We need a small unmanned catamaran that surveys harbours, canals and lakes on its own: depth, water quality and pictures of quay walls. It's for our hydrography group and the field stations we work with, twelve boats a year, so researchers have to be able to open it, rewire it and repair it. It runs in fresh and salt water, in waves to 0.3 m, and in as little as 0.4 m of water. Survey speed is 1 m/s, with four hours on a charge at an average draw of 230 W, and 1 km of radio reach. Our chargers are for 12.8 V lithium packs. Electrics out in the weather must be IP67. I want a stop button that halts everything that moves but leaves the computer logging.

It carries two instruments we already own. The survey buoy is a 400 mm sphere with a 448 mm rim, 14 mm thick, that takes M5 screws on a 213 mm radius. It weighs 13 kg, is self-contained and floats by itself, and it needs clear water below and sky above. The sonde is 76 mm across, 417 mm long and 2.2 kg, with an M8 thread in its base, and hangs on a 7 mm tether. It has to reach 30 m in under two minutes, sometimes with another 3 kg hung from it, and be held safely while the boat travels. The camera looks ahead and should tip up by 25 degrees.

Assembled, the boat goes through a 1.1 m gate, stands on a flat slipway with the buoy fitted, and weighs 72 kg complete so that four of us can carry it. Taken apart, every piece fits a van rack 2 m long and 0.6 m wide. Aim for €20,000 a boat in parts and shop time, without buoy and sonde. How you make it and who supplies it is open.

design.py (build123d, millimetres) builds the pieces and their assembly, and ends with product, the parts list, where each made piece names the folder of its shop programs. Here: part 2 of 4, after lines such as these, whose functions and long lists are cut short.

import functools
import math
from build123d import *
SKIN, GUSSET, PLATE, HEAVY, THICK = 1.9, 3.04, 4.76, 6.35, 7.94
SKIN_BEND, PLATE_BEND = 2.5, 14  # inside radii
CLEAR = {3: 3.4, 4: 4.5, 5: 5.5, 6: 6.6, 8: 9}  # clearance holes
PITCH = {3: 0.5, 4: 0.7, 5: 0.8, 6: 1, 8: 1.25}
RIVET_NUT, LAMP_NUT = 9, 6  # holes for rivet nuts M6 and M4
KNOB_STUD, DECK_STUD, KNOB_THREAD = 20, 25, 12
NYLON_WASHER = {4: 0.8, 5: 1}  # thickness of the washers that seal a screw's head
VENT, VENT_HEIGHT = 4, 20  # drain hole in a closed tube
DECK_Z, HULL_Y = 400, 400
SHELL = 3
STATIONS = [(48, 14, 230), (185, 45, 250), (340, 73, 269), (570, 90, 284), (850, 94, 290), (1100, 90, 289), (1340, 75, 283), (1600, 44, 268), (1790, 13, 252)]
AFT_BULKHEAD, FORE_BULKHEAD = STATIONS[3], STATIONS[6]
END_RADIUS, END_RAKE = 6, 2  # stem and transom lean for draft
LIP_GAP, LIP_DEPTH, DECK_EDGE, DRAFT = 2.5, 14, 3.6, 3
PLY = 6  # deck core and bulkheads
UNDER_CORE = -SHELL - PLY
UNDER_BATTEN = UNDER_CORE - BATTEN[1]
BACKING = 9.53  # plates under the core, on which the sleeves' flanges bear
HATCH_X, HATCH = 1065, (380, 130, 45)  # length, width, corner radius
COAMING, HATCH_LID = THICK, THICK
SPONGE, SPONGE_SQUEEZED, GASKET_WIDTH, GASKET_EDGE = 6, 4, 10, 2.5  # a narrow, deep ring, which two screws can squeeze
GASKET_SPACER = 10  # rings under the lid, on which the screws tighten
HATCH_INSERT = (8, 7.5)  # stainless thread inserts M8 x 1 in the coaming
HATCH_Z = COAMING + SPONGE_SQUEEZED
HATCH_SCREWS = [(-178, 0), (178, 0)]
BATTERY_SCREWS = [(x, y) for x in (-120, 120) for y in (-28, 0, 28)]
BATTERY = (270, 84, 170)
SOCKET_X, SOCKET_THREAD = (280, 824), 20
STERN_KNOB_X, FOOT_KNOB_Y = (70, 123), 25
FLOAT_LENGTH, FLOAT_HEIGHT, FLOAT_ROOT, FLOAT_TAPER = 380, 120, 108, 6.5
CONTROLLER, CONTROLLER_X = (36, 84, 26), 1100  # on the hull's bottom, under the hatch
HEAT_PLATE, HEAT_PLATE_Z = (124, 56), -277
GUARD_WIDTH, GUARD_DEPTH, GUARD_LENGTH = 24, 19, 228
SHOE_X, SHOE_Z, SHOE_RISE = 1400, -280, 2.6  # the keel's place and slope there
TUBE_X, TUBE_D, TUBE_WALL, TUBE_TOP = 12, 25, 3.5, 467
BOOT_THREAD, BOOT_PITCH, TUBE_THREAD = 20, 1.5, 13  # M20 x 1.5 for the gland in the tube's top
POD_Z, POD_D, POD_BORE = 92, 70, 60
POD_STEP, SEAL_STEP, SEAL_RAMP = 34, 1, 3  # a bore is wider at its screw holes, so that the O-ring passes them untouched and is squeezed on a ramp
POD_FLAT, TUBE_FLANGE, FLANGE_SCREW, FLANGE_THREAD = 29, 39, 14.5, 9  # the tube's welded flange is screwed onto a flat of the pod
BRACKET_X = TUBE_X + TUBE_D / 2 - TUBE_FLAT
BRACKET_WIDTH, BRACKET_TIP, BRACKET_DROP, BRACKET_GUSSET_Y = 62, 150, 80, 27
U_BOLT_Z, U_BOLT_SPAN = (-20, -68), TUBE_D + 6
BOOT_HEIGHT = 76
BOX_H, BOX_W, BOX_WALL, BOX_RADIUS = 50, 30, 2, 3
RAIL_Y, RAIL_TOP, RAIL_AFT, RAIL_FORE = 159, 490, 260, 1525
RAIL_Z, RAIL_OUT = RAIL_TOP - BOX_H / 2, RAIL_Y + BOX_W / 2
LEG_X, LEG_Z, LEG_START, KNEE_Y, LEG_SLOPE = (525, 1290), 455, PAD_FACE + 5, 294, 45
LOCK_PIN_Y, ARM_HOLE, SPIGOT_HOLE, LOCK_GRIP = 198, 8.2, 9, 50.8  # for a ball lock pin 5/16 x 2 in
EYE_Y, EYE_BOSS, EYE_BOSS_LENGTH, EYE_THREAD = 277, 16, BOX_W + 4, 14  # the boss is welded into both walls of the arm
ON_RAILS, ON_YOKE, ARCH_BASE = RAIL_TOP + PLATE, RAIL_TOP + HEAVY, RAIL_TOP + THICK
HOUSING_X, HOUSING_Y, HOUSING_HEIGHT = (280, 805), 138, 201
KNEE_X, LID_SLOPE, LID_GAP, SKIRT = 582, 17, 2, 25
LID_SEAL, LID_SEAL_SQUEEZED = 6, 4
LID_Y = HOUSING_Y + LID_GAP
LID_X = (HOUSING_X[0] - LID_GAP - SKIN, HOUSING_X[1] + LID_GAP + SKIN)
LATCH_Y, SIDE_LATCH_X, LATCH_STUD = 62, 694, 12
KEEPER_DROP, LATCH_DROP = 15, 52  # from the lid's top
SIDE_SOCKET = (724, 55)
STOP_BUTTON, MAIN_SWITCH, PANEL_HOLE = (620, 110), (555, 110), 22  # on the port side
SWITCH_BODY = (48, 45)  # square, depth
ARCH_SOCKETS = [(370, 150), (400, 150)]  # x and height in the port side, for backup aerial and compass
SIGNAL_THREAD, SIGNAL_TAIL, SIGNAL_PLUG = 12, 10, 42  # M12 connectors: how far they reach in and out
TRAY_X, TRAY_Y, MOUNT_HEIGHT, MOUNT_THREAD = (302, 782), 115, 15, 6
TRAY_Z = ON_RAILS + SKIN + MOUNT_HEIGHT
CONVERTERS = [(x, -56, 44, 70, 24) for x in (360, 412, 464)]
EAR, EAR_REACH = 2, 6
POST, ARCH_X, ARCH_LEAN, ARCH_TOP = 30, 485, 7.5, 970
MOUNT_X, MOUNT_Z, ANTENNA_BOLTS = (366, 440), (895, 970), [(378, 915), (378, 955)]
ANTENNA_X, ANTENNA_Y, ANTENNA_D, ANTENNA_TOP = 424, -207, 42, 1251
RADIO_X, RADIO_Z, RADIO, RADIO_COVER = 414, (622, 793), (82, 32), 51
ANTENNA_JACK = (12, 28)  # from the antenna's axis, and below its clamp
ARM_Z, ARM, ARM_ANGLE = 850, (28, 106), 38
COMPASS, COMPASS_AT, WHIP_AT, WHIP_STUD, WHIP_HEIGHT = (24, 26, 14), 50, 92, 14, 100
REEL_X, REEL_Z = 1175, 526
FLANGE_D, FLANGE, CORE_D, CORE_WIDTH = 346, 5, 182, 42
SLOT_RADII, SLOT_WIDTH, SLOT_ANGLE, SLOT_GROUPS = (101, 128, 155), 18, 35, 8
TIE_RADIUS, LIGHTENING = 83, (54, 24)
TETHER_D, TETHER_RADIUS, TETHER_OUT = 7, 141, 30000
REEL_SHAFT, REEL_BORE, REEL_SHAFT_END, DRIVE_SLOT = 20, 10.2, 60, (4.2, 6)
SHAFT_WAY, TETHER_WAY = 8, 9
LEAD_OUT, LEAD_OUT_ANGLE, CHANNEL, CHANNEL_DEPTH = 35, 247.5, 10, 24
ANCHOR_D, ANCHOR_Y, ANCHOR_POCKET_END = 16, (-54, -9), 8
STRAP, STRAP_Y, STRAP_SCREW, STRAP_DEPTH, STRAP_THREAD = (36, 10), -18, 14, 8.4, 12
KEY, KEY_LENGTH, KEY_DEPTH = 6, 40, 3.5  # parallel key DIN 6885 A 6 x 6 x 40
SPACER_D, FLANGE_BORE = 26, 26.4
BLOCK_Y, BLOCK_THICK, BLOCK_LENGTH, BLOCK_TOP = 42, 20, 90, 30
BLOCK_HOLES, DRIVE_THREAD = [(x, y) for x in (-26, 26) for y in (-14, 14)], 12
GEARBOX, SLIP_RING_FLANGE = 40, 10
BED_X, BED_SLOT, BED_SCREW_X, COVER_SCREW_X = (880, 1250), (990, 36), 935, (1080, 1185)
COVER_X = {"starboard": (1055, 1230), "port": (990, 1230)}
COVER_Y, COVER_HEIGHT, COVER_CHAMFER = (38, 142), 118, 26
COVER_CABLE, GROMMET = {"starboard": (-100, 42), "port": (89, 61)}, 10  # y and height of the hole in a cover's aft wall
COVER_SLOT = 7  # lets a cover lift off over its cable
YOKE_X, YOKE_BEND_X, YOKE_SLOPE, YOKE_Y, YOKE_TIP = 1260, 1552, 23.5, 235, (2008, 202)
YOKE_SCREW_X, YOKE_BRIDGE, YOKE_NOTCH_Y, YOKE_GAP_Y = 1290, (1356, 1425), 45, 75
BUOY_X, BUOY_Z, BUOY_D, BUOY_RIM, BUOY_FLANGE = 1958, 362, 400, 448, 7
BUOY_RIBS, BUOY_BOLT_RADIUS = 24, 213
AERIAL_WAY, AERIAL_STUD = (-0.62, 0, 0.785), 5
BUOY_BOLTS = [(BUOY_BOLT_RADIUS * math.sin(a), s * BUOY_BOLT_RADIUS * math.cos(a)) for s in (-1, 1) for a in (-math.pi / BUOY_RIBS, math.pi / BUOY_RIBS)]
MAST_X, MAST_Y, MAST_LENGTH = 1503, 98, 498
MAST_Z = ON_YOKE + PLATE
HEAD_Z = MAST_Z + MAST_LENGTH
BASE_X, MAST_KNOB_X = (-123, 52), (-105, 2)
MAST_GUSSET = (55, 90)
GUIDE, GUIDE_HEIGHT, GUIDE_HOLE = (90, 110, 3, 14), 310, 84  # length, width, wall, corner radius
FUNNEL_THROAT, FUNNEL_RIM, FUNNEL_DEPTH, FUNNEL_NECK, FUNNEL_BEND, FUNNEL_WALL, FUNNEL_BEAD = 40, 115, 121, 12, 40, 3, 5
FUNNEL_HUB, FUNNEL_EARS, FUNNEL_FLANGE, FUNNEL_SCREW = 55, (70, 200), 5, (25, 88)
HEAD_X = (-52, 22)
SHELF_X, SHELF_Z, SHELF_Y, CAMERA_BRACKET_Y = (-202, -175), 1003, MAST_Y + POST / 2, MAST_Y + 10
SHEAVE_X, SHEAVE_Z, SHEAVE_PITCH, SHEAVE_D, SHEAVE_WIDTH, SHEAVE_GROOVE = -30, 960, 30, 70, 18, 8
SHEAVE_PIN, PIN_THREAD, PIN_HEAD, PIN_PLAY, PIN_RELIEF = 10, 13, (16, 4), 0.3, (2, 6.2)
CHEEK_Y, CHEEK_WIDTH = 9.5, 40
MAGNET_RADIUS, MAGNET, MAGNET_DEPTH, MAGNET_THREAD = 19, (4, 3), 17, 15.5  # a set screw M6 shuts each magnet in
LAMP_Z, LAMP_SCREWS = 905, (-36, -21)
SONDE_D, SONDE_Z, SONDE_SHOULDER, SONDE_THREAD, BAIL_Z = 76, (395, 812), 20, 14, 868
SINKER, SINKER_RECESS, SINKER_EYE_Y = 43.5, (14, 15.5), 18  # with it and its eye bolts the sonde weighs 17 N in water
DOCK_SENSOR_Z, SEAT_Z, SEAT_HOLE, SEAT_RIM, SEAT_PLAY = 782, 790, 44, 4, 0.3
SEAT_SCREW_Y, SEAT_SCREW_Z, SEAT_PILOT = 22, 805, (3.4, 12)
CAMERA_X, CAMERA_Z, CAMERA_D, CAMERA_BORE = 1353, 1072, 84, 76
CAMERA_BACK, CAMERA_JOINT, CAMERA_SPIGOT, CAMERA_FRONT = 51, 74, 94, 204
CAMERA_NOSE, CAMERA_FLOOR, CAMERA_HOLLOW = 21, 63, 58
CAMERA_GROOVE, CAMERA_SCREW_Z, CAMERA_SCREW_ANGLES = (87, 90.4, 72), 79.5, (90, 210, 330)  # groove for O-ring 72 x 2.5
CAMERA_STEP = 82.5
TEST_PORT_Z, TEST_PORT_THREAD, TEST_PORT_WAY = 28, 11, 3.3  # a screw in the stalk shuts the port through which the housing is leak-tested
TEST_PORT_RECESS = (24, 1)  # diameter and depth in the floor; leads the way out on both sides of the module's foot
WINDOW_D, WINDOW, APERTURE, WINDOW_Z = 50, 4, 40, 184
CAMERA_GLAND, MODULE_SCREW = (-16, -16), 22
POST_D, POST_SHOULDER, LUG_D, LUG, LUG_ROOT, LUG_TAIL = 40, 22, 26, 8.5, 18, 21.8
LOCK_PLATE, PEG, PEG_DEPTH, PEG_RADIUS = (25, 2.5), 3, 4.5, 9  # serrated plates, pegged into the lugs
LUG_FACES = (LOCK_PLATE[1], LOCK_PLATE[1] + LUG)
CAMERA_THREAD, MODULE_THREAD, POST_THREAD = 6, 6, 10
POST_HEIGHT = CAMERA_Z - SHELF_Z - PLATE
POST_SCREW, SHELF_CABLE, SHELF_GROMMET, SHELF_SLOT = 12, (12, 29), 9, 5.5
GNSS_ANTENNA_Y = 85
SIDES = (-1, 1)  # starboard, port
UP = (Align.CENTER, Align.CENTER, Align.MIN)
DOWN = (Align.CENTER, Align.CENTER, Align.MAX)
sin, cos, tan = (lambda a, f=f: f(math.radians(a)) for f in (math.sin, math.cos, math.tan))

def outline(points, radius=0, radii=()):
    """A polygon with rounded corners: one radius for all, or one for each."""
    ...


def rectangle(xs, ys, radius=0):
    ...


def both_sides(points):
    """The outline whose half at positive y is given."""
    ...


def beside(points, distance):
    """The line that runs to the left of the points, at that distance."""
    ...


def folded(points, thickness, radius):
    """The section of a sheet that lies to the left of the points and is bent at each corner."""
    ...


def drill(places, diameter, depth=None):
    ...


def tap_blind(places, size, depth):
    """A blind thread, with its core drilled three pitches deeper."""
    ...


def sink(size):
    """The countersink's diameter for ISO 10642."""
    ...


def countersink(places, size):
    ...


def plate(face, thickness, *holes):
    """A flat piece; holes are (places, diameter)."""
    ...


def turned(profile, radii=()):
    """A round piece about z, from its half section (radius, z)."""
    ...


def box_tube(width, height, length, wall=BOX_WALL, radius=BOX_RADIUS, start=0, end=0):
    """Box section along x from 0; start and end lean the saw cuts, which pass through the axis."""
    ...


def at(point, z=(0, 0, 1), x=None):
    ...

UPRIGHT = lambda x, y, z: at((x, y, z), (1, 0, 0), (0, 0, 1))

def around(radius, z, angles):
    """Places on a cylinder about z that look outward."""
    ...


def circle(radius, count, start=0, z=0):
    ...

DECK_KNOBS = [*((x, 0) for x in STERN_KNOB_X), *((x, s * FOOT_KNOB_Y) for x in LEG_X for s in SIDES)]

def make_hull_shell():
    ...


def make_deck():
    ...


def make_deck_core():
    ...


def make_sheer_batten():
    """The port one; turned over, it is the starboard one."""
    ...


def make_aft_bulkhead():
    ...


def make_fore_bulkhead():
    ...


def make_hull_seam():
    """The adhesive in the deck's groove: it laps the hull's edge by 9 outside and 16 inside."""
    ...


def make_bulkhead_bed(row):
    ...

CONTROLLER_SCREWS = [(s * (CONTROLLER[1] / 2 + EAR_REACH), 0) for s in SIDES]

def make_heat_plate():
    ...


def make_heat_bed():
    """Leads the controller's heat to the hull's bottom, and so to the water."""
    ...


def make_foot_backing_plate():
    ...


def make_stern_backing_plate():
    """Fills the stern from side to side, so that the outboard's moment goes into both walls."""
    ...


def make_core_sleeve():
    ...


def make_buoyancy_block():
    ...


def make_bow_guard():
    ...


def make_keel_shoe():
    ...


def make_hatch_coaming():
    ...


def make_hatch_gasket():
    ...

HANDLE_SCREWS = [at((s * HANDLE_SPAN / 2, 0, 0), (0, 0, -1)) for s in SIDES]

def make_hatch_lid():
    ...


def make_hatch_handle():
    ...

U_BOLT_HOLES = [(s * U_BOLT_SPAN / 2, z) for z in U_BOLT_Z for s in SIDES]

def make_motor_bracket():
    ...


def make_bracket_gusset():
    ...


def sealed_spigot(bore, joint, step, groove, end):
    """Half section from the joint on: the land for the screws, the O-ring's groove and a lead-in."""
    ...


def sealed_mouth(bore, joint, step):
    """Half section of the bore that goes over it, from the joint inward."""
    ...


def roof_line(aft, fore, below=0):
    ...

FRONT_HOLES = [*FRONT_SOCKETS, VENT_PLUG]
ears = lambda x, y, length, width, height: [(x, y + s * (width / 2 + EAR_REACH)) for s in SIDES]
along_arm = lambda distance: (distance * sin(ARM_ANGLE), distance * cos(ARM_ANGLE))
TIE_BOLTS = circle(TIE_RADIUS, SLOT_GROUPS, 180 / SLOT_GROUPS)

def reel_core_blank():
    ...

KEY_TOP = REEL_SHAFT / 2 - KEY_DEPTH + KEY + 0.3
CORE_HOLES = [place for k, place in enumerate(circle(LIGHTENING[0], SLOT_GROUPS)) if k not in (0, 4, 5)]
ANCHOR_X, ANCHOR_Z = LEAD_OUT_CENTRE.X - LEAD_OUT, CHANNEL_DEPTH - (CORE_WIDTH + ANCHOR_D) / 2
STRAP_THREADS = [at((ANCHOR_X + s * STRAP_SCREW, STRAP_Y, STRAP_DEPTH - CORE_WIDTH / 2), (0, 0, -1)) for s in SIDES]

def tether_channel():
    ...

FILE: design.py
def anchor_pocket():
    """The plug can't pass the channel, so the pocket's end takes the tether's pull."""
    half = ANCHOR_D / 2 + 0.5
    return rectangle((ANCHOR_X - half, ANCHOR_X + half), (ANCHOR_Y[0], ANCHOR_POCKET_END), 5)


def strap_outline(outward=0):
    length, width = (size / 2 + outward for size in STRAP)
    return rectangle((ANCHOR_X - length, ANCHOR_X + length), (STRAP_Y - width, STRAP_Y + width), 4 + outward)


def make_plug_strap():
    return plate(strap_outline(), SKIN, (STRAP_THREADS, CLEAR[4]))


def make_reel_core():
    with BuildPart() as p:
        add(reel_core_blank())
        Box(KEY_TOP, KEY, CORE_WIDTH, align=(Align.MIN, Align.CENTER, Align.CENTER), mode=Mode.SUBTRACT)
        drill(TIE_BOLTS, CLEAR[5])
        drill(CORE_HOLES, LIGHTENING[1])
        drill([at((-CORE_D / 2, 0, 0), (-1, 0, 0))], TETHER_WAY, CORE_D / 2)
        for face, depth in ((anchor_pocket(), CHANNEL_DEPTH), (tether_channel(), CHANNEL_DEPTH), (strap_outline(1), STRAP_DEPTH)):
            extrude(Pos(0, 0, -CORE_WIDTH / 2) * face, depth, dir=(0, 0, 1), mode=Mode.SUBTRACT)
        tap_blind(STRAP_THREADS, 4, STRAP_THREAD)
    return p.part


def flange_slot(radius):
    with BuildSketch() as s:
        half = SLOT_ANGLE / 2 - math.degrees(SLOT_WIDTH / 2 / radius)
        SlotArc(Edge.make_circle(radius, start_angle=-half, end_angle=half), SLOT_WIDTH)
    return s.sketch.face()


def make_reel_flange():
    """Its window lies over the tether's plug."""
    with BuildPart() as p:
        with BuildSketch():
            Circle(FLANGE_D / 2)
            Circle(FLANGE_BORE / 2, mode=Mode.SUBTRACT)
            for radius in SLOT_RADII:
                slot = flange_slot(radius)
                with PolarLocations(0, SLOT_GROUPS):
                    add(slot, mode=Mode.SUBTRACT)
            add([anchor_pocket(), strap_outline(1)], mode=Mode.SUBTRACT)
        extrude(amount=FLANGE)
        drill(TIE_BOLTS, CLEAR[5])
    return p.part


SPACER_LENGTH = BLOCK_Y - CORE_WIDTH / 2


def make_reel_spacer():
    bore, outer = REEL_SHAFT / 2 + 0.05, SPACER_D / 2
    return turned([(bore, 0), (outer, 0), (outer, SPACER_LENGTH - 0.5), (outer - 0.5, SPACER_LENGTH), (bore + 0.5, SPACER_LENGTH), (bore, SPACER_LENGTH - 0.5)])


GROMMETS = {side: at((COVER_X[side][0], *place), (-1, 0, 0)) for side, place in COVER_CABLE.items()}


def cover_line(side):
    aft, fore = COVER_X[side]
    eaves = COVER_HEIGHT - COVER_CHAMFER
    return [(fore, 0), (fore, eaves), (fore - COVER_CHAMFER, COVER_HEIGHT), (aft + COVER_CHAMFER, COVER_HEIGHT), (aft, eaves), (aft, 0)]


def cover(side, way):
    (inner, outer), (y, height) = COVER_Y, COVER_CABLE[side]
    with BuildPart() as p:
        extrude(Plane.XZ.offset(-way * inner) * folded(cover_line(side), SKIN, SKIN_BEND), outer - inner - SKIN, dir=(0, way, 0))
        drill([GROMMETS[side]], GROMMET, 2 * SKIN)
        with Locations((COVER_X[side][0], y, 0)):
            Box(4 * SKIN, COVER_SLOT, height, align=UP, mode=Mode.SUBTRACT)
    return p.part


def cover_end(side):
    """Stands in the plane y = 0 with its foot toward -y."""
    r = SKIN + SKIN_BEND
    foot = RAIL_OUT - COVER_Y[1]
    with BuildPart() as p:
        extrude(Plane.YZ.offset(COVER_X[side][0]) * folded([(-foot, 0), (SKIN, 0), (SKIN, COVER_HEIGHT)], SKIN, SKIN_BEND), COVER_X[side][1] - COVER_X[side][0])
        extrude(Plane.XZ * outline(cover_line(side), radii=(0, r, r, r, r, 0)), 2 * foot, both=True, mode=Mode.INTERSECT)
        drill([(x, COVER_Y[1] - RAIL_Y) for x in COVER_SCREW_X], CLEAR[6])
    return p.part


def make_slip_ring_cover():
    return cover("starboard", -1)


def make_slip_ring_cover_end():
    return cover_end("starboard")


def make_gearmotor_cover():
    return cover("port", 1)


def make_gearmotor_cover_end():
    with BuildPart() as p:
        add(mirror(cover_end("port"), Plane.XZ, mode=Mode.PRIVATE))
    return p.part


# Buoy yoke: z = 0 is its underside on the rails

MAST_KNOBS = [(x, s * RAIL_Y) for s in SIDES for x in MAST_KNOB_X]
FUNNEL_SCREWS = [(a * FUNNEL_SCREW[0], b * FUNNEL_SCREW[1]) for a in SIDES for b in SIDES]
FUNNEL_SINKS = [(MAST_X + x, y, HEAVY) for x, y in FUNNEL_SCREWS]
YOKE_DROP = ON_YOKE - BUOY_Z + BUOY_FLANGE
YOKE_KNEE_X = YOKE_BEND_X + YOKE_DROP / tan(YOKE_SLOPE)


def make_buoy_yoke():
    tip, tip_y = YOKE_TIP
    (bridge_aft, bridge_fore), waist = YOKE_BRIDGE, tip_y + 8
    plan = both_sides([(bridge_aft, YOKE_NOTCH_Y), (YOKE_X, YOKE_NOTCH_Y), (YOKE_X, YOKE_Y), (tip, YOKE_Y), (tip, tip_y), (YOKE_KNEE_X + 42, tip_y), (YOKE_KNEE_X + 20, waist), (YOKE_KNEE_X - 14, waist), (YOKE_KNEE_X - 14, YOKE_GAP_Y), (bridge_fore, YOKE_GAP_Y)])
    slope, run = Plane((YOKE_BEND_X, 0, 0), (cos(YOKE_SLOPE), 0, -sin(YOKE_SLOPE)), (sin(YOKE_SLOPE), 0, cos(YOKE_SLOPE))), YOKE_DROP / sin(YOKE_SLOPE)
    with BuildPart() as p:
        extrude(Plane.XZ * folded([(YOKE_X, 0), (YOKE_BEND_X, 0), (YOKE_KNEE_X, -YOKE_DROP), (tip, -YOKE_DROP)], HEAVY, PLATE_BEND), YOKE_Y, both=True)
        extrude(outline(plan, 6), 2 * YOKE_DROP, both=True, mode=Mode.INTERSECT)
        extrude(slope * outline(both_sides([(25, YOKE_GAP_Y), (run - 28, waist), (run - 6, waist)])), 2 * HEAVY, both=True, mode=Mode.SUBTRACT)
        drill([*((MAST_X + x, y) for x, y in MAST_KNOBS), *((YOKE_SCREW_X, s * RAIL_Y) for s in SIDES)], CLEAR[6])
        drill([(BUOY_X + x, y) for x, y in BUOY_BOLTS], 5)
        countersink(FUNNEL_SINKS, 5)
    return p.part


# Mast

POST_AFT = -POST / 2


def make_mast_base():
    return plate(rectangle(BASE_X, (-RAIL_OUT, RAIL_OUT), 8), PLATE, ([(0, 0)], GUIDE_HOLE), (MAST_KNOBS, CLEAR[6]))


def make_mast_post():
    with BuildPart() as p:
        add(box_tube(POST, POST, MAST_LENGTH))
        drill([(LAMP_Z - MAST_Z + z, 0, POST / 2) for z in LAMP_SCREWS], LAMP_NUT, 2 * BOX_WALL)
        drill([(VENT_HEIGHT, 0, POST / 2)], VENT, 2 * BOX_WALL)
    return p.part


def make_mast_gusset():
    length, height = MAST_GUSSET
    return plate(outline([(-length, 0), (-6, 0), (0, 6), (0, height), (-3, height), (-length, 3)]), GUSSET)


def make_mast_head():
    return plate(rectangle(HEAD_X, (-SHELF_Y - 2, SHELF_Y + 2), 5), HEAVY)


SEAT_SCREWS = [at((a * GUIDE[0] / 2, b * SEAT_SCREW_Y, SEAT_SCREW_Z), (a, 0, 0)) for a in SIDES for b in SIDES]
GUIDE_HOLES = [UPRIGHT(0, 0, MAST_Z).inverse() * place for place in SEAT_SCREWS]


def make_sonde_guide():
    length, width, wall, radius = GUIDE
    with BuildPart() as p:
        add(box_tube(width, length, GUIDE_HEIGHT, wall, radius))
        drill([(DOCK_SENSOR_Z - MAST_Z, 0, length / 2)], 12, 2 * wall)
        drill(GUIDE_HOLES, CLEAR[4], 2 * wall)
    return p.part


def make_dock_seat():
    """Plugs the guide's top; z = 0 is its underside."""
    length, width, wall, radius = GUIDE
    top, mouth = MAST_Z + GUIDE_HEIGHT - SEAT_Z, SONDE_D / 2 + SONDE_Z[1] - SONDE_SHOULDER - SEAT_Z
    section = lambda inset: rectangle((inset - length / 2, length / 2 - inset), (inset - width / 2, width / 2 - inset), radius - inset)
    with BuildPart() as p:
        extrude(section(wall + SEAT_PLAY), top)
        chamfer(p.edges().group_by(Axis.Z)[0], 0.6)
        extrude(Pos(0, 0, top) * section(0), SEAT_RIM)
        Hole(SEAT_HOLE / 2)
        Cone(mouth, SEAT_HOLE / 2, mouth - SEAT_HOLE / 2, align=UP, mode=Mode.SUBTRACT)
        drill([Pos(0, 0, -SEAT_Z) * place * Pos(0, 0, -wall) for place in SEAT_SCREWS], *SEAT_PILOT)
    return p.part


def make_funnel():
    """z = 0 is the yoke's underside; the collar rises through the yoke's gap."""
    length, width = FUNNEL_EARS
    inside = [(FUNNEL_THROAT, HEAVY - 0.5), (FUNNEL_THROAT, -FUNNEL_NECK), (FUNNEL_RIM, -FUNNEL_DEPTH)]
    with BuildPart() as p:
        with BuildSketch():
            RectangleRounded(length, width, 10)
            Circle(FUNNEL_HUB)
            Circle(FUNNEL_THROAT + FUNNEL_WALL / 2, mode=Mode.SUBTRACT)
        extrude(amount=-FUNNEL_FLANGE)
        with BuildSketch(Plane.XZ):
            add(folded(inside, FUNNEL_WALL, FUNNEL_BEND - FUNNEL_WALL))
            with Locations(beside(inside, FUNNEL_BEAD - 0.5)[-1]):
                Circle(FUNNEL_BEAD)
        revolve(axis=Axis.Z)
        drill(FUNNEL_SCREWS, CLEAR[5], FUNNEL_FLANGE + 1)
    return p.part


def sinker_blank():
    (recess, depth), outer, hole = SINKER_RECESS, SONDE_D / 2, CLEAR[8] / 2
    profile = [(outer, -SINKER), (outer, -2), (outer - 2, 0), (hole, 0), (hole, depth - SINKER), (recess / 2, depth - SINKER), (recess / 2, -SINKER)]
    return turned(profile, [10])


SINKER_EYES = [at((0, s * SINKER_EYE_Y, -SINKER), (0, 0, -1)) for s in SIDES]


def make_sinker():
    """Hangs under the sonde; z = 0 is its top. Eye bolts in its underside take an extra load."""
    with BuildPart() as p:
        add(sinker_blank())
        tap_blind(SINKER_EYES, 6, EYE_THREAD)
    return p.part


def make_camera_bracket():
    """Its y = 0 is the shelf's underside."""
    aft, fore = SHELF_X
    return plate(outline([(aft, 0), (aft, -38), (-91, -98), (-91, -150), (POST_AFT, -150), (POST_AFT, -117), (fore, -22), (fore, 0)], radii=(0, 3, 3, 2, 0, 0, 3, 0)), PLATE)


CAMERA_POST_SCREWS = [(CAMERA_X - MAST_X + s * POST_SCREW, 0) for s in SIDES]
GNSS_SCREW = (sum(SHELF_X) / 2, GNSS_ANTENNA_Y)


def make_camera_shelf():
    aft, fore = SHELF_X
    x = CAMERA_X - MAST_X
    face = outline(both_sides([(aft, SHELF_Y), (fore, SHELF_Y), (fore, 75), (x + 28, 38)]), radii=(2, 2, 20, 12, 12, 20, 2, 2))
    grommet = (x + SHELF_CABLE[0], SHELF_CABLE[1])
    with BuildPart() as p:
        add(plate(face, PLATE, ([*CAMERA_POST_SCREWS, GNSS_SCREW], CLEAR[5]), ([grommet], SHELF_GROMMET)))
        with Locations(grommet):
            Box(POST_D, SHELF_SLOT, PLATE, align=(Align.MIN, Align.CENTER, Align.MIN), mode=Mode.SUBTRACT)  # lets the camera's lead in from the side
    return p.part


def make_sheave_cheek():
    """The sheave's axis is at its origin; the hole above takes the line counter's sensor, M8 x 1."""
    half = CHEEK_WIDTH / 2
    return plate(outline([(-half, -half), (half, -half), (half, HEAD_Z - SHEAVE_Z), (-half, HEAD_Z - SHEAVE_Z)], radii=(16, 16, 0, 0)), PLATE, ([(0, 0)], SHEAVE_PIN), ([(0, MAGNET_RADIUS)], 8))


def sheave_blank():
    bore, half, rim, groove = SHEAVE_PIN / 2 + 0.1, SHEAVE_WIDTH / 2, SHEAVE_D / 2, SHEAVE_GROOVE / 2
    centre = SHEAVE_PITCH + 0.5
    with BuildPart() as p:
        with BuildSketch(Plane.XZ):
            with BuildLine():
                Polyline((centre, groove), (rim, groove), (rim, half), (bore, half), (bore, -half), (rim, -half), (rim, -groove), (centre, -groove))
                ThreePointArc((centre, -groove), (centre - groove, 0), (centre, groove))
            make_face()
        revolve(axis=Axis.Z)
    return p.part


SHEAVE_MAGNETS = [at(place, (0, 0, -1)) for place in circle(MAGNET_RADIUS, 2, 0, -SHEAVE_WIDTH / 2)]


def make_sheave():
    with BuildPart() as p:
        add(sheave_blank())
        drill(SHEAVE_MAGNETS, 6, MAGNET_THREAD)
        drill(SHEAVE_MAGNETS, 6 - PITCH[6], MAGNET_DEPTH)
    return p.part


CHEEK_OUT = CHEEK_Y + PLATE
PIN_GRIP = 2 * CHEEK_OUT + PIN_PLAY


def make_sheave_pin():
    """The nut tightens on its shoulder, so that it can't draw the cheeks onto the sheave."""
    shank, end, head, top = SHEAVE_PIN / 2 - 0.02, -PIN_GRIP - PIN_THREAD, PIN_HEAD[0] / 2, PIN_HEAD[1]
    relief, root = -PIN_GRIP - PIN_RELIEF[0], PIN_RELIEF[1] / 2
    return turned([(0, end), (3.2, end), (4, end + 0.8), (4, relief), (root, relief), (root, -PIN_GRIP), (shank - 0.2, -PIN_GRIP), (shank, 0.2 - PIN_GRIP), (shank, 0), (head, 0), (head, top - 0.5), (head - 0.5, top), (0, top)])


# Camera


def camera_post_blank():
    """The tilt axis crosses z = 0."""
    return turned([(0, -POST_HEIGHT), (POST_D / 2, -POST_HEIGHT), (POST_D / 2, -POST_SHOULDER), (LUG_D / 2, -POST_SHOULDER), (LUG_D / 2, LUG_D / 2 - 2), (LUG_D / 2 - 2, LUG_D / 2), (0, LUG_D / 2)])


POST_THREADS = [at((s * POST_SCREW, 0, -POST_HEIGHT), (0, 0, -1)) for s in SIDES]
PEG_HOLES = [at((0, LUG_FACES[0], s * PEG_RADIUS), (0, -1, 0)) for s in SIDES]


def make_camera_post():
    with BuildPart() as p:
        add(camera_post_blank())
        for ys in ((-LUG_D, LUG_FACES[0]), (LUG_FACES[1], LUG_D)):
            extrude(Pos(0, 0, -POST_SHOULDER) * rectangle((-LUG_D, LUG_D), ys), 2 * POST_SHOULDER, mode=Mode.SUBTRACT)
        drill([at((0, 0, 0), (0, 1, 0))], CLEAR[6])
        drill(PEG_HOLES, PEG + 0.1, PEG_DEPTH)
        tap_blind(POST_THREADS, 5, POST_THREAD)
    return p.part


def camera_back_blank():
    outer, hollow = CAMERA_D / 2, CAMERA_HOLLOW / 2
    spigot = sealed_spigot(CAMERA_BORE, CAMERA_JOINT, CAMERA_STEP, CAMERA_GROOVE, CAMERA_SPIGOT)
    return turned([(0, -LUG_TAIL), (LUG_D / 2, -LUG_TAIL), (LUG_D / 2, CAMERA_BACK), (outer - 2, CAMERA_BACK), (outer, CAMERA_BACK + 2), (outer, CAMERA_JOINT), *spigot, (hollow, CAMERA_SPIGOT), (hollow, CAMERA_FLOOR), (0, CAMERA_FLOOR)])


MODULE_THREADS = [(s * MODULE_SCREW, 0, CAMERA_FLOOR) for s in SIDES]
CAMERA_THREADS = around(CAMERA_BORE / 2 + SEAL_STEP, CAMERA_SCREW_Z, CAMERA_SCREW_ANGLES)
TEST_PORT = at((0, LUG_D / 2, TEST_PORT_Z), (0, 1, 0))


def make_camera_back():
    """Its y points to starboard."""
    with BuildPart() as p:
        add(camera_back_blank())
        for ys in ((-LUG_D, LUG_FACES[0]), (LUG_FACES[1], LUG_D)):
            extrude(Pos(0, 0, LUG_ROOT) * rectangle((-LUG_D, LUG_D), ys), -LUG_ROOT - LUG_TAIL, mode=Mode.SUBTRACT)
        drill([at((0, 0, 0), (0, 1, 0))], 6)
        drill(PEG_HOLES, PEG + 0.1, PEG_DEPTH)
        drill([(*CAMERA_GLAND, CAMERA_BACK)], 12, CAMERA_FLOOR - CAMERA_BACK)  # M12 x 1.5 for the gland
        tap_blind(MODULE_THREADS, 3, MODULE_THREAD)
        tap_blind(CAMERA_THREADS, 3, CAMERA_THREAD)
        tap_blind([TEST_PORT], 4, TEST_PORT_THREAD)
        with Locations(TEST_PORT):
            CounterSinkHole(2, sink(4) / 2, TEST_PORT_THREAD, counter_sink_angle=90)
        drill([(0, 0, CAMERA_FLOOR)], *TEST_PORT_RECESS)
        drill([(0, 0, CAMERA_FLOOR)], TEST_PORT_WAY, CAMERA_FLOOR - TEST_PORT_Z + 3)
    return p.part


def camera_housing_blank():
    outer, bore, seat = CAMERA_D / 2, CAMERA_BORE / 2, WINDOW_D / 2 + 0.1
    ledge = WINDOW_Z + WINDOW
    profile = [(outer, CAMERA_FRONT), (APERTURE / 2, CAMERA_FRONT), (APERTURE / 2, ledge), (seat, ledge), (seat, WINDOW_Z), (bore, WINDOW_Z), *reversed(sealed_mouth(CAMERA_BORE, CAMERA_JOINT, CAMERA_STEP)), (outer, CAMERA_JOINT)]
    return turned(profile, [CAMERA_NOSE])


CAMERA_SCREWS = around(CAMERA_D / 2 - 0.2, CAMERA_SCREW_Z, CAMERA_SCREW_ANGLES)


def make_camera_housing():
    with BuildPart() as p:
        add(camera_housing_blank())
        countersink(CAMERA_SCREWS, 3)
        with Locations(*CAMERA_SCREWS):
            Cylinder(sink(3) / 2, 1, align=UP, mode=Mode.SUBTRACT)
    return p.part


# Bought parts


def stack(*steps, bore=0):
    """A round part from steps (diameter, from z, to z)."""
    with BuildPart() as p:
        for diameter, start, end in steps:
            with Locations((0, 0, start)):
                Cylinder(diameter / 2, end - start, align=UP)
        if bore:
            drill([(0, 0, steps[0][1])], bore)
    return p.part


def hexagon(across, start, end):
    with BuildPart() as p:
        with BuildSketch(Plane.XY.offset(start)):
            RegularPolygon(across / 2, 6, major_radius=False)
        extrude(amount=end - start)
    return p.part


@functools.cache
def make_screw(standard, size, length):
    r = size / 2
    head, top = {
        "ISO4762": ([(0.75 * size + 0.5, 0), (0.75 * size + 0.5, size)], size),
        "ISO7380": ([(min(0.95 * size, 5.25), 0), (min(0.95 * size, 5.25), 0.1 * size), (0.7 * size, 0.4 * size), (0.42 * size, 0.55 * size)], 0.55 * size),
        "ISO10642": ([(1.12 * size, 0)], 0),
    }[standard]
    with BuildPart() as p:
        add(turned([(0, -length), (r - 0.4, -length), (r, 0.4 - length), (r, 0 if top else -0.62 * size), *head, (0, top)]))
        add(hexagon(0.62 * size, top - 0.35 * size, top), mode=Mode.SUBTRACT)
    return p.part


def make_tapping_screw():
    with BuildPart() as p:
        add(turned([(0, -13), (0.4, -13), (2.1, -9.6), (2.1, 0), (4, 0), (4, 2), (2.6, 3.5), (0, 3.5)]))
        add(hexagon(2.6, 2, 3.5), mode=Mode.SUBTRACT)
    return p.part


def make_set_screw(size, length):
    with BuildPart() as p:
        add(turned([(0, -length), (0.4 * size, -length), (size / 2, 0.1 * size - length), (size / 2, 0), (0, 0)]))
        add(hexagon(size / 2, -0.7 * size, 0), mode=Mode.SUBTRACT)
    return p.part


def make_nut(size, across, height, collar=0):
    with BuildPart() as p:
        add(hexagon(across, 0, height))
        if collar:
            add(stack((0.92 * across, height, height + collar)))
        Hole(size / 2)
    return p.part


def make_bearing(bore, outside, width, race):
    near, far = width / 2 - 1, width / 2 + 1
    inner = stack((race, 0, near), (race - 1.6, near, far), (race, far, width), bore=bore)
    wall, rib = race / 2 + 0.1, race / 2 - 0.7
    return inner, turned([(wall, 0), (outside / 2, 0), (outside / 2, width), (wall, width), (wall, far - 0.02), (rib, far - 0.02), (rib, near + 0.02), (wall, near + 0.02)])


def make_o_ring(bore, cord):
    with BuildPart() as p:
        Torus((bore + cord) / 2, cord / 2)
    return p.part


def make_star_knob(stud=0):
    """With a stud, or else with a blind thread."""
    with BuildPart() as p:
        with BuildSketch(Plane.XY.offset(11)):
            Circle(16)
            with PolarLocations(18, 6):
                Circle(5.5, mode=Mode.SUBTRACT)
        extrude(amount=9)
        add(turned([(0, 0), (7, 0), (7, 8), (11, 11), (11, 20), (9, 21), (0, 21)]))
        if stud:
            add(stack((6, -stud, 0)))
        else:
            drill([(0, 0, 0)], 6, KNOB_THREAD)
    return p.part


def make_lock_plate():
    diameter, thickness = LOCK_PLATE
    with BuildPart() as p:
        add(stack((diameter, 0, thickness), bore=6.4))
        with Locations(*((s * PEG_RADIUS, 0, thickness) for s in SIDES)):
            Cylinder(PEG / 2, PEG, align=UP)
    return p.part


def make_eye_bolt():
    with BuildPart() as p:
        add(stack((6, -12, 0), (17, 0, 5)))
        with Locations((0, 0, 17)):
            Torus(11, 3, rotation=(90, 0, 0))
    return p.part


def make_lock_pin():
    """Its balls stand behind the leg's far wall."""
    with BuildPart() as p:
        add(turned([(0, -LOCK_GRIP - 7), (3, -LOCK_GRIP - 7), (4, -LOCK_GRIP - 5), (4, -LOCK_GRIP - 3), (4.45, -LOCK_GRIP - 1), (4, -LOCK_GRIP), (4, 0), (7, 0), (7, 5), (4, 6), (4, 12), (0, 12)]))
        with Locations((0, 0, 19)):
            Torus(10, 1.5, rotation=(90, 0, 0))
    return p.part


def make_tube_cap(width, height):
    with BuildPart() as p:
        extrude(rectangle((-width / 2, width / 2), (-height / 2, height / 2), BOX_RADIUS), 3)
        extrude(rectangle((BOX_WALL - width / 2, width / 2 - BOX_WALL), (BOX_WALL - height / 2, height / 2 - BOX_WALL), BOX_RADIUS - BOX_WALL), -10)
        extrude(rectangle((4 - width / 2, width / 2 - 4), (4 - height / 2, height / 2 - 4)), -10, mode=Mode.SUBTRACT)
    return p.part


def make_u_bolt():
    """The tube's axis is z; the legs point to +x."""
    half, leg = U_BOLT_SPAN / 2, TUBE_D / 2 + THICK + 9
    with BuildPart() as p:
        with BuildLine() as path:
            Line((leg, half), (0, half))
            ThreePointArc((0, half), (-half, 0), (0, -half))
            Line((0, -half), (leg, -half))
        with BuildSketch(Plane((leg, half, 0), z_dir=(1, 0, 0))):
            Circle(3)
        sweep(path=path.line)
    return p.part


def make_cable_boot():
    """A gland with a ribbed bend relief; its cap nut closes the seal on the cable."""
    radius = lambda z: TUBE_D / 2 - 1 - 4 * z / BOOT_HEIGHT
    ribs = [point for z in range(24, BOOT_HEIGHT - 6, 8) for point in ((radius(z), z), (radius(z) - 1.2, z + 1.5), (radius(z + 3), z + 3))]
    thread = BOOT_THREAD / 2
    with BuildPart() as p:
        add(turned([(0, -10), (thread, -10), (thread, 0), (radius(0), 0), *ribs, (radius(BOOT_HEIGHT), BOOT_HEIGHT), (0, BOOT_HEIGHT)]))
        add([hexagon(24, 0, 5), hexagon(24, 8, 18)])
        Hole(4.2)
        drill([(0, 0, -10)], 11, 16)
        drill([(0, 0, BOOT_HEIGHT)], 10, BOOT_HEIGHT - 18)
    return p.part


def make_socket():
    """Its flange has a groove for O-ring 22 x 2."""
    with BuildPart() as p:
        add(stack((SOCKET_THREAD, -22, 0), (29, 0, 4), (19, 4, 14)))
        add(stack((26.8, 0, 1.5), bore=21.4), mode=Mode.SUBTRACT)
    return p.part


PLUG_TOP = 72


def make_plug():
    with BuildPart() as p:
        add(turned([(0, 14), (9.6, 14), (9.6, 6), (12, 6), (12, 26), (10, 27), (10, 38), (11, 39), (11, 52), (9.5, 53), (9.5, 58), (8, PLUG_TOP), (0, PLUG_TOP)]))
        add(hexagon(21, 58, 66))
    return p.part


def make_signal_socket():
    """Its flange has a seal of its own."""
    with BuildPart() as p:
        add(stack((SIGNAL_THREAD, -SIGNAL_TAIL, 0), (SIGNAL_THREAD, 3, 13)))
        add(hexagon(17, 0, 3))
    return p.part


def make_signal_plug():
    return turned([(0, 13), (6.05, 13), (6.05, 4), (7.5, 4), (7.5, 16), (6.5, 17), (6.5, 32), (4.5, SIGNAL_PLUG), (0, SIGNAL_PLUG)])


def make_gland():
    with BuildPart() as p:
        add(stack((12, -8, 0), (12, 3.5, 5.5), (16.7, 5.5, 18), (13, 18, 22)))
        add(hexagon(15, 0, 3.5))
        Hole(3.5)
    return p.part


def make_grommet(hole, wall):
    return stack((hole + 4, 0, 2), (hole, -wall, 0), (hole + 2, -wall - 1.5, -wall), bore=6)


def make_battery():
    length, width, height = BATTERY
    with BuildPart() as p:
        extrude(rectangle((-length / 2, length / 2), (-width / 2, width / 2), 10), -height)
        with Locations((-length / 2 - 6, 0, -40)):
            Box(12, 24, 16)
        drill(BATTERY_SCREWS, 5, 12)
    return p.part

def make_module(length, width, height, fins=0):
    """A cased module with an ear at each side and a block of sockets on top."""
    with BuildPart() as p:
        extrude(rectangle((-length / 2, length / 2), (-width / 2, width / 2), 3), height)
        extrude(rectangle((-8, 8), (-width / 2 - 2 * EAR_REACH, width / 2 + 2 * EAR_REACH), 3), EAR)
        drill(ears(0, 0, length, width, height), CLEAR[4])
        if fins:
            with Locations((0, 0, height)), GridLocations((length - 40) / fins, 0, fins, 1):
                Box(4, width, 6, align=DOWN, mode=Mode.SUBTRACT)
        with Locations((length / 2 - 8, 0, height)):
            Box(10, 0.7 * width, 6, align=UP)
    return p.part


def make_rubber_mount():
    with BuildPart() as p:
        Cylinder(7.5, MOUNT_HEIGHT, align=UP)
        drill([(0, 0, 0), (0, 0, MOUNT_HEIGHT)], 4, MOUNT_THREAD)
    return p.part


def make_lid_seal():
    (aft, fore), width = (LID_X[0] + SKIN + 0.8, LID_X[1] - SKIN - 0.8), 10
    with BuildPart() as p:
        extrude(Plane.XZ * outline([*roof_line(aft, fore, SKIN), *reversed(roof_line(aft, fore, SKIN + LID_SEAL))]), LID_Y, both=True)
        extrude(rectangle((aft + width, fore - width), (width - LID_Y, LID_Y - width)), HOUSING_HEIGHT, mode=Mode.SUBTRACT)
    return p.part


LATCH_PLATE = 1.2


def make_latch():
    """A draw latch: base, rubber strap, and an eye round the keeper's post."""
    lift = LID_GAP + SKIN + LATCH_PLATE + 1
    with BuildPart() as p:
        extrude(rectangle((-LATCH_STUD - 5, LATCH_STUD + 5), (-LATCH_DROP - 8, -LATCH_DROP + 8), 3), LATCH_PLATE)
        extrude(rectangle((-5, 5), (-LATCH_DROP - 6, -LATCH_DROP + 6)), lift)
        extrude(Pos(0, 0, lift) * rectangle((-6, 6), (-LATCH_DROP - 18, 7 - KEEPER_DROP), 4), 7)
        drill([(0, -KEEPER_DROP)], 6)
        drill([(s * LATCH_STUD, -LATCH_DROP) for s in SIDES], CLEAR[3])
    return p.part


def make_keeper():
    with BuildPart() as p:
        extrude(rectangle((-LATCH_STUD - 5, LATCH_STUD + 5), (-6, 6), 3), LATCH_PLATE)
        add(stack((6, 0, 13)))
        drill([(s * LATCH_STUD, 0) for s in SIDES], CLEAR[3])
    return p.part


def make_stop_button():
    return turned([(0, -42), (10, -42), (10, -14), (PANEL_HOLE / 2, -14), (PANEL_HOLE / 2, 0), (15, 0), (15, 8), (9, 8), (9, 16), (20, 18), (20, 28), (0, 28)], [*[0] * 10, 6, 0])


def make_main_switch():
    """Goes in from behind; z = 0 is the wall's inner face."""
    side, depth = SWITCH_BODY
    with BuildPart() as p:
        extrude(rectangle((-side / 2, side / 2), (-side / 2, side / 2), 4), -depth)
        add(stack((PANEL_HOLE, 0, 10)))
        extrude(rectangle((-3, 3), (-3, 3)), 20)
    return p.part


def make_switch_handle():
    with BuildPart() as p:
        add(stack((34, 10, 15)))
        extrude(Pos(0, 0, 15) * rectangle((-16, 16), (-5, 5), 3), 12)
        extrude(rectangle((-3, 3), (-3, 3)), 20, mode=Mode.SUBTRACT)
    return p.part


def make_whip_aerial():
    return turned([(0, -WHIP_STUD), (SIGNAL_THREAD / 2, -WHIP_STUD), (SIGNAL_THREAD / 2, 0), (9, 0), (9, 10), (4.5, 18), (3.5, WHIP_HEIGHT), (0, WHIP_HEIGHT)])


ANTENNA_FACE = -RAIL_OUT - HEAVY


def make_antenna():
    """The white radome, and the carrier plate below it; z = 0 is the clamp's lower edge, y = 0 the mount's face."""
    y = ANTENNA_Y - ANTENNA_FACE
    with BuildPart() as p:
        with Locations((0, y)):
            add(stack((ANTENNA_D, -12, ANTENNA_TOP - MOUNT_Z[0] - 12), (ANTENNA_D + 3, ANTENNA_TOP - MOUNT_Z[0] - 12, ANTENNA_TOP - MOUNT_Z[0])))
        with Locations(*((s * ANTENNA_JACK[0], y) for s in SIDES)):
            add(stack((11, -ANTENNA_JACK[1], -12)))
        extrude(rectangle((-52, 26), (-9, -3)), RADIO_Z[1] - MOUNT_Z[0] - 95)
        extrude(rectangle((-12, 12), (y, -3)), -12)
    return p.part


def make_antenna_clamp():
    y, height = ANTENNA_Y - ANTENNA_FACE, MOUNT_Z[1] - MOUNT_Z[0]
    with BuildPart() as p:
        with BuildSketch():
            add(rectangle((MOUNT_X[0] + 2 - ANTENNA_X, 14), (-3, 0)))
            add(rectangle((-24, 14), (y, 0)))
            with Locations((0, y)):
                RegularPolygon(ANTENNA_D / 2 + 4, 12, major_radius=False, rotation=15)
                Circle(ANTENNA_D / 2, mode=Mode.SUBTRACT)
        extrude(amount=height)
        drill([at((x - ANTENNA_X, 0, z - MOUNT_Z[0]), (0, -1, 0)) for x, z in ANTENNA_BOLTS], CLEAR[6], 4)
    return p.part


def make_radio():
    (length, thickness), height = RADIO, RADIO_Z[1] - RADIO_Z[0]
    with BuildPart() as p:
        extrude(rectangle((-length / 2, length / 2), (-thickness, 0), 8), height)
        fillet(p.edges().group_by(Axis.Z)[0], 4)
        with BuildSketch(Plane.XY.offset(RADIO_COVER)), Locations((0, -thickness / 2)):  # seam of the cover over its socket
            Rectangle(length, thickness)
            RectangleRounded(length - 2, thickness - 2, 7, mode=Mode.SUBTRACT)
        extrude(amount=1, mode=Mode.SUBTRACT)
        with Locations(*((s * 22, -thickness / 2, height) for s in SIDES)):
            add(stack((11, 0, 16)))
    return p.part


DRIVE_FACE = BLOCK_Y + BLOCK_THICK
MOTOR_AXIS = (30, 27)  # above the reel's axis, and out from the block


def make_gearmotor():
    """Its z runs outward from the bearing block, its y down."""
    up, out = MOTOR_AXIS
    with BuildPart() as p:
        extrude(rectangle((-33, 33), (-29, 29), 8), GEARBOX)
        with Locations(at((0, -up, out), (-1, 0, 0))):
            add(stack((26, -30, 40), (52, 40, 140), (40, 140, 162)))
        drill([(0, 0)], 10.1, 20)
        drill(BLOCK_HOLES, CLEAR[5])
    return p.part


def make_slip_ring():
    with BuildPart() as p:
        extrude(rectangle((-33, 33), (-25, 25), 6), SLIP_RING_FLANGE)
        add(stack((36, SLIP_RING_FLANGE, 56)))
        drill([(0, 0)], 10.1, 20)
        drill(BLOCK_HOLES, CLEAR[5])
    return p.part


def make_pinned_stub():
    """The turning part of gearmotor or slip ring: its cross pin lies in the reel shaft's slot."""
    with BuildPart() as p:
        add(stack((10, -22, 20)))
        with Locations(at((0, 0, REEL_SHAFT_END - DRIVE_SLOT[1] + 2.5 - DRIVE_FACE), (1, 0, 0))):
            Cylinder(2, REEL_SHAFT - 2)
    return p.part


def make_key():
    with BuildPart() as p:
        with BuildSketch(Plane.YZ):
            SlotOverall(KEY_LENGTH, KEY, rotation=90)
        extrude(amount=KEY)
    return p.part


def make_tether_plug():
    length, r = ANCHOR_Y[1] - ANCHOR_Y[0], ANCHOR_D / 2
    return turned([(0, 0), (r, 0), (r, length - 5), (TETHER_D / 2 + 0.5, length), (0, length)])


def make_tether_coil():
    r, half = TETHER_D / 2, CORE_WIDTH / 2 - TETHER_D / 2 - 0.1
    first = CORE_D / 2 + r
    with BuildPart() as p:
        with BuildSketch(Plane.XZ):
            add(rectangle((CORE_D / 2, TETHER_RADIUS), (-half, half)))
            with Locations(*((first + 0.2 + (TETHER_RADIUS - first - 0.2) * k / 7, s * half) for k in range(8) for s in SIDES), *((TETHER_RADIUS, half * k / 3) for k in range(-2, 3))):
                Circle(r)
        revolve(axis=Axis.Z)
    return p.part


def make_sonde():
    """Its origin is the top of its bail."""
    bottom, top = (z - BAIL_Z for z in SONDE_Z)
    with BuildPart() as p:
        add(turned([(0, bottom), (SONDE_D / 2, bottom), (SONDE_D / 2, top - SONDE_SHOULDER), (SONDE_D / 2 - SONDE_SHOULDER, top), (8, top), (8, top + 34), (0, top + 34)], (0, 10, 0, 0, 0, 0, 0)))
        with Locations((0, 0, -14)):
            Torus(11, 3, rotation=(90, 0, 0))
        for z in (40, 70):
            drill(around(SONDE_D / 2, bottom + z, range(0, 360, 60)), 18, 12)
        drill([(0, 0, bottom)], 8, SONDE_THREAD)
    return p.part


def buoy_half():
    """A shell with its flange, open toward -z."""
    with BuildPart() as p:
        with BuildSketch(Plane.XZ):
            Circle(BUOY_D / 2)
            add(rectangle((0, BUOY_RIM / 2), (0, BUOY_FLANGE)))
            Circle(BUOY_D / 2 - 6, mode=Mode.SUBTRACT)
            add(rectangle((0, BUOY_RIM), (0, BUOY_RIM)), mode=Mode.INTERSECT)
        revolve(axis=Axis.Z)
        drill(BUOY_BOLTS, CLEAR[5], BUOY_FLANGE + 1)
    return p.part


AERIAL = at(Vector(AERIAL_WAY).normalized() * BUOY_D / 2, AERIAL_WAY, (0, 1, 0))


def make_buoy_top():
    radius = BUOY_D / 2
    rib = Plane.XZ * outline([(radius - 4, 3), (BUOY_RIM / 2 - 3, 3), (BUOY_RIM / 2 - 3, 12), (radius - 8, 52), (radius - 9, 50)])
    with BuildPart() as ribs:
        extrude(rib, 3, both=True)
    with BuildPart() as p:
        add(buoy_half())
        with PolarLocations(0, BUOY_RIBS):
            add(ribs.part)
        with Locations(*(place for place in circle(BUOY_BOLT_RADIUS, BUOY_RIBS, 180 / BUOY_RIBS, BUOY_FLANGE) if abs(place[0]) > 40)):
            add(stack((9, -1, 4)))
        with Locations(*((x, 0, radius - 5) for x in (-28, 42))):
            add(turned([(0, -3), (13, -3), (13, 4), (9, 9), (0, 9)]))
        drill([AERIAL], 8, AERIAL_STUD)
    return p.part


def make_buoy_bottom():
    with BuildPart() as p:
        add(buoy_half())
        add(stack((70, BUOY_D / 2 - 5, BUOY_D / 2 + 12)))  # the sounder
    return p.part


def make_buoy_aerial():
    return turned([(0, -AERIAL_STUD), (4, -AERIAL_STUD), (4, 0), (10, 0), (10, 45), (3.5, 50), (3.5, 95), (6, 97), (6, 116), (0, 118)])


def make_lamp():
    """Its foot lies on the post's face; it looks forward (z) and a little up (y)."""
    with BuildPart() as p:
        extrude(rectangle((-12, 12), (LAMP_SCREWS[0] - 7, 12), 4), 3)
        add(stack((18, 0, 22)))
        with Locations(Pos(0, 0, 16) * Rot(-22, 0, 0)):
            add(turned([(0, 0), (14, 0), (14, 14), (22, 20), (22, 50), (25, 50), (25, 61), (0, 61)]))
        drill([(0, y) for y in LAMP_SCREWS], CLEAR[4], 4)
    return p.part


def make_cable_tie():
    """Lies round a mast post and the cables on its +y side."""
    half = POST / 2
    loop = outline([(-half, -half), (half, -half), (half, half + 7), (-half, half + 7)], BOX_RADIUS)
    with BuildPart() as p:
        extrude(offset(loop, 1, mode=Mode.PRIVATE), 4.6)
        extrude(loop, 4.6, mode=Mode.SUBTRACT)
        with Locations((0, -half - 3, 2.3)):
            Box(7, 5, 7)
    return p.part


def make_camera_module():
    with BuildPart() as p:
        extrude(rectangle((-MODULE_SCREW - 5, MODULE_SCREW + 5), (-9, 9), 4), 2)
        extrude(rectangle((-16, 16), (-9, 9), 2), 36)
        extrude(Pos(0, 0, 36) * rectangle((-17, 17), (-22, 22), 3), 62)
        add(stack((32, 98, WINDOW_Z - CAMERA_FLOOR - 4)))
        drill([(s * MODULE_SCREW, 0) for s in SIDES], CLEAR[3], 3)
    return p.part


def make_gnss_antenna():
    with BuildPart() as p:
        add(turned([(0, 0), (22, 0), (22, 10), (0, 10)], (0, 0, 5, 0)))
        drill([(0, 0)], 5, 7)
    return p.part


# Places of the copies

HULLS = [Pos(0, s * HULL_Y, DECK_Z) for s in SIDES]
HATCHES = [hull * Pos(HATCH_X, 0, 0) for hull in HULLS]
LIDS = [hatch * Pos(0, 0, HATCH_Z) for hatch in HATCHES]
AFT_BULKHEADS, FORE_BULKHEADS = ([hull * Plane.YZ.offset(x).location for hull in HULLS] for x in (AFT_BULKHEAD[0], FORE_BULKHEAD[0] - PLY))
HEAT_PLATES = [hull * Pos(CONTROLLER_X, 0, HEAT_PLATE_Z) for hull in HULLS]
PODS = [at((TUBE_X, s * HULL_Y, POD_Z), (1, 0, 0), (0, 0, 1)) for s in SIDES]
ON_PODS = [Pos(TUBE_X, s * HULL_Y, POD_Z + POD_FLAT) for s in SIDES]
LEGS = [Pos(x, 0, 0) * Rot(0, 0, 90 - 90 * s) for s in SIDES for x in LEG_X]
ALONG_Y = lambda x, y, z: at((x, y, z), x=(0, 1, 0))
FACING = lambda x, y, z, thickness: Pos(x, y + thickness / 2, z) * Plane.XZ.location
HOUSING = Pos(0, 0, ON_RAILS)
ON_TRAY = Pos(0, 0, TRAY_Z + PLATE)
SOCKETS = [*(hull * Pos(x, 0, 0) for hull in HULLS for x in SOCKET_X), *(HOUSING * at((SIDE_SOCKET[0], s * HOUSING_Y, SIDE_SOCKET[1]), (0, s, 0)) for s in SIDES)]
FRONT = [HOUSING * at((HOUSING_X[1], y, z), (1, 0, 0)) for y, z in FRONT_HOLES]
PANEL = [HOUSING * at((x, HOUSING_Y, z), (0, 1, 0)) for x, z in (STOP_BUTTON, MAIN_SWITCH)]
PORT_SIDE = [HOUSING * at((x, HOUSING_Y, z), (0, 1, 0)) for x, z in ARCH_SOCKETS]
COAX = [FRONT[5], PORT_SIDE[0]]  # GNSS antenna, backup aerial
SIGNALS = [*FRONT[:2], FRONT[3]]  # Ethernet to radio, camera and sonde
FOUR_POLE = [*FRONT[6:-1], PORT_SIDE[1]]  # line counter, dock limit switch, compass
T_CODED, Y_CODED = [FRONT[2]], [FRONT[4]]  # lamp, winch
BEHIND = lambda wall: Pos(0, 0, -wall) * Rot(180, 0, 0)
REEL = at((REEL_X, 0, REEL_Z), (0, 1, 0))
BLOCKS = [at((REEL_X, s * DRIVE_FACE, REEL_Z), (0, -s, 0), (s, 0, 0)) for s in SIDES]
DRIVES = [at((REEL_X, s * DRIVE_FACE, REEL_Z), (0, s, 0)) for s in SIDES]
MAST = Pos(MAST_X, 0, 0)
SHEAVE = MAST * at((SHEAVE_X, 0, SHEAVE_Z), (0, 1, 0), (0, 0, 1))
CAMERA = at((CAMERA_X, 0, CAMERA_Z), (1, 0, 0), (0, 0, 1))
BUOY = Pos(BUOY_X, 0, BUOY_Z)
LAMP = MAST * at((POST / 2, -MAST_Y, LAMP_Z), (1, 0, 0))
ANTENNA = Pos(ANTENNA_X, ANTENNA_FACE, MOUNT_Z[0])
ARM_ROOT = Pos(ARCH_X - (ARM_Z - ARCH_BASE) * tan(ARCH_LEAN), RAIL_Y, ARM_Z)
WHIP = ARM_ROOT * Pos(*along_arm(WHIP_AT), PLATE)
FLIP = Rot(180, 0, 0)
UNDER_ARM = ARM_ROOT * Pos(along_arm(COMPASS_AT)) * Rot(0, 0, -ARM_ANGLE) * FLIP

if __name__ == "__main__":
    hull_shell, deck, deck_core = make_hull_shell(), make_deck(), make_deck_core()
    star_knob, deck_knob, rivet_nut = make_star_knob(KNOB_STUD), make_star_knob(DECK_STUD), stack((RIVET_NUT, -13, 0), bore=6)
    pod_inner, pod_outer = make_bearing(10, 26, 8, 15.1)
    reel_inner, reel_outer = make_bearing(20, 42, 12, 27)
    washer, lock_nut = stack((16, 0, 1.6), bore=8.4), make_nut(8, 13, 6.8, 2.4)
    converter, signal_socket, signal_plug, lock_plate = make_module(*CONVERTERS[0][2:]), make_signal_socket(), make_signal_plug(), make_lock_plate()
    nylon_washer = {size: stack((size + 5, 0, thickness), bore=size + 0.3) for size, thickness in NYLON_WASHER.items()}
    copies = lambda piece, places: [place * piece for place in places]
    assembly = Compound(children=[
        *copies(hull_shell, HULLS),  # Hull shell
        *copies(deck, HULLS),  # Deck
        *copies(deck_core, [hull * Pos(0, 0, UNDER_CORE) for hull in HULLS]),  # Deck core
        *copies(make_sheer_batten(), [hull * place for hull in HULLS for place in (Pos(0, 0, UNDER_CORE) * FLIP, Pos(0, 0, UNDER_BATTEN))]),  # Sheer batten
        *copies(make_hull_seam(), HULLS),  # Hull seam
        *copies(make_aft_bulkhead(), AFT_BULKHEADS),  # Aft bulkhead
        *copies(make_fore_bulkhead(), FORE_BULKHEADS),  # Fore bulkhead
        *copies(make_bulkhead_bed(AFT_BULKHEAD), AFT_BULKHEADS),  # Aft bulkhead bed
        *copies(make_bulkhead_bed(FORE_BULKHEAD), FORE_BULKHEADS),  # Fore bulkhead bed
        *copies(make_foot_backing_plate(), [hull * Pos(x, 0, UNDER_CORE - BACKING) for hull in HULLS for x in LEG_X]),  # Foot backing plate
        *copies(make_stern_backing_plate(), [hull * Pos(0, 0, UNDER_CORE - BACKING) for hull in HULLS]),  # Stern backing plate
        *copies(make_core_sleeve(), [hull * Pos(x, y, -SHELL) for hull in HULLS for x, y in DECK_KNOBS]),  # Core sleeve
        *copies(make_buoyancy_block(), [hull * place for hull in HULLS for place in (Pos(AFT_BULKHEAD[0] - FLOAT_LENGTH / 2, 0, -122) * Rot(0, 0, 180), Pos(FORE_BULKHEAD[0] + FLOAT_LENGTH / 2, 0, -82))]),  # Buoyancy block
        *copies(make_bow_guard(), [hull * Pos(STATIONS[-1][0], 0, 0) * Rot(0, END_RAKE, 0) * Pos(0, 0, -LIP_DEPTH - 1 - GUARD_LENGTH) for hull in HULLS]),  # Bow guard
        *copies(make_keel_shoe(), [hull * Pos(SHOE_X, 0, SHOE_Z) * Rot(0, -SHOE_RISE, 0) for hull in HULLS]),  # Keel shoe
        *copies(make_heat_bed(), HULLS),  # Heat bed
        *copies(make_heat_plate(), HEAT_PLATES),  # Heat plate
        *copies(make_module(*CONTROLLER), [place * Pos(0, 0, PLATE) * Rot(0, 0, 90) for place in HEAT_PLATES]),  # Motor controller
        *copies(make_screw("ISO7380", 4, 6), [place * Pos(x, y, PLATE + EAR) for place in HEAT_PLATES for x, y in CONTROLLER_SCREWS]),  # Controller screw
        *copies(make_hatch_coaming(), HATCHES),  # Hatch coaming
        *copies(stack((HATCH_INSERT[0], -HATCH_INSERT[1], 0), bore=6), [hatch * Pos(x, y, COAMING) for hatch in HATCHES for x, y in HATCH_SCREWS]),  # Hatch insert
        *copies(make_hatch_gasket(), [lid * Pos(0, 0, -SPONGE) for lid in LIDS]),  # Hatch gasket
        *copies(stack((GASKET_SPACER, -SPONGE_SQUEEZED, 0), bore=CLEAR[6]), [lid * Pos(x, y, 0) for lid in LIDS for x, y in HATCH_SCREWS + BATTERY_SCREWS]),  # Gasket spacer
        *copies(make_hatch_lid(), LIDS),  # Hatch lid
        *copies(make_hatch_handle(), [lid * Pos(0, 0, HATCH_LID) for lid in LIDS]),  # Hatch handle
        *copies(nylon_washer[4], [lid * place for lid in LIDS for place in HANDLE_SCREWS]),  # Handle washer
        *copies(make_screw("ISO7380", 4, 16), [lid * place * Pos(0, 0, NYLON_WASHER[4]) for lid in LIDS for place in HANDLE_SCREWS]),  # Handle screw
        *copies(make_battery(), [lid * Pos(0, 0, -SPONGE_SQUEEZED) for lid in LIDS]),  # Battery
        *copies(nylon_washer[5], [lid * Pos(x, y, HATCH_LID) for lid in LIDS for x, y in BATTERY_SCREWS]),  # Battery washer
        *copies(make_screw("ISO7380", 5, 22), [lid * Pos(x, y, HATCH_LID + NYLON_WASHER[5]) for lid in LIDS for x, y in BATTERY_SCREWS]),  # Battery screw
        *copies(make_screw("ISO7380", 6, 18), [lid * Pos(x, y, HATCH_LID) for lid in LIDS for x, y in HATCH_SCREWS]),  # Hatch screw
        *copies(make_socket(), SOCKETS),  # Socket
        *copies(make_o_ring(22, 2), [place * Pos(0, 0, 0.75) for place in SOCKETS]),  # Socket O-ring
        *copies(make_nut(20, 30, 10), [place * BEHIND(-UNDER_CORE if k < 4 else SKIN) for k, place in enumerate(SOCKETS)]),  # Socket nut
        *copies(make_plug(), SOCKETS),  # Plug
        *copies(make_motor_bracket(), HULLS),  # Motor bracket
        *copies(make_bracket_gusset(), [hull * FACING(BRACKET_X + THICK, s * (BRACKET_GUSSET_Y + GUSSET / 2), 0, GUSSET) for hull in HULLS for s in SIDES]),  # Bracket gusset
        *copies(deck_knob, [hull * Pos(x, 0, THICK) for hull in HULLS for x in STERN_KNOB_X]),  # Stern knob
        *copies(make_u_bolt(), [hull * Pos(TUBE_X, 0, z) for hull in HULLS for z in U_BOLT_Z]),  # U-bolt
        *copies(make_nut(6, 10, 5.2, 1.8), [hull * at((BRACKET_X + THICK, y, z), (1, 0, 0), (0, 0, 1)) for hull in HULLS for y, z in U_BOLT_HOLES]),  # U-bolt nut
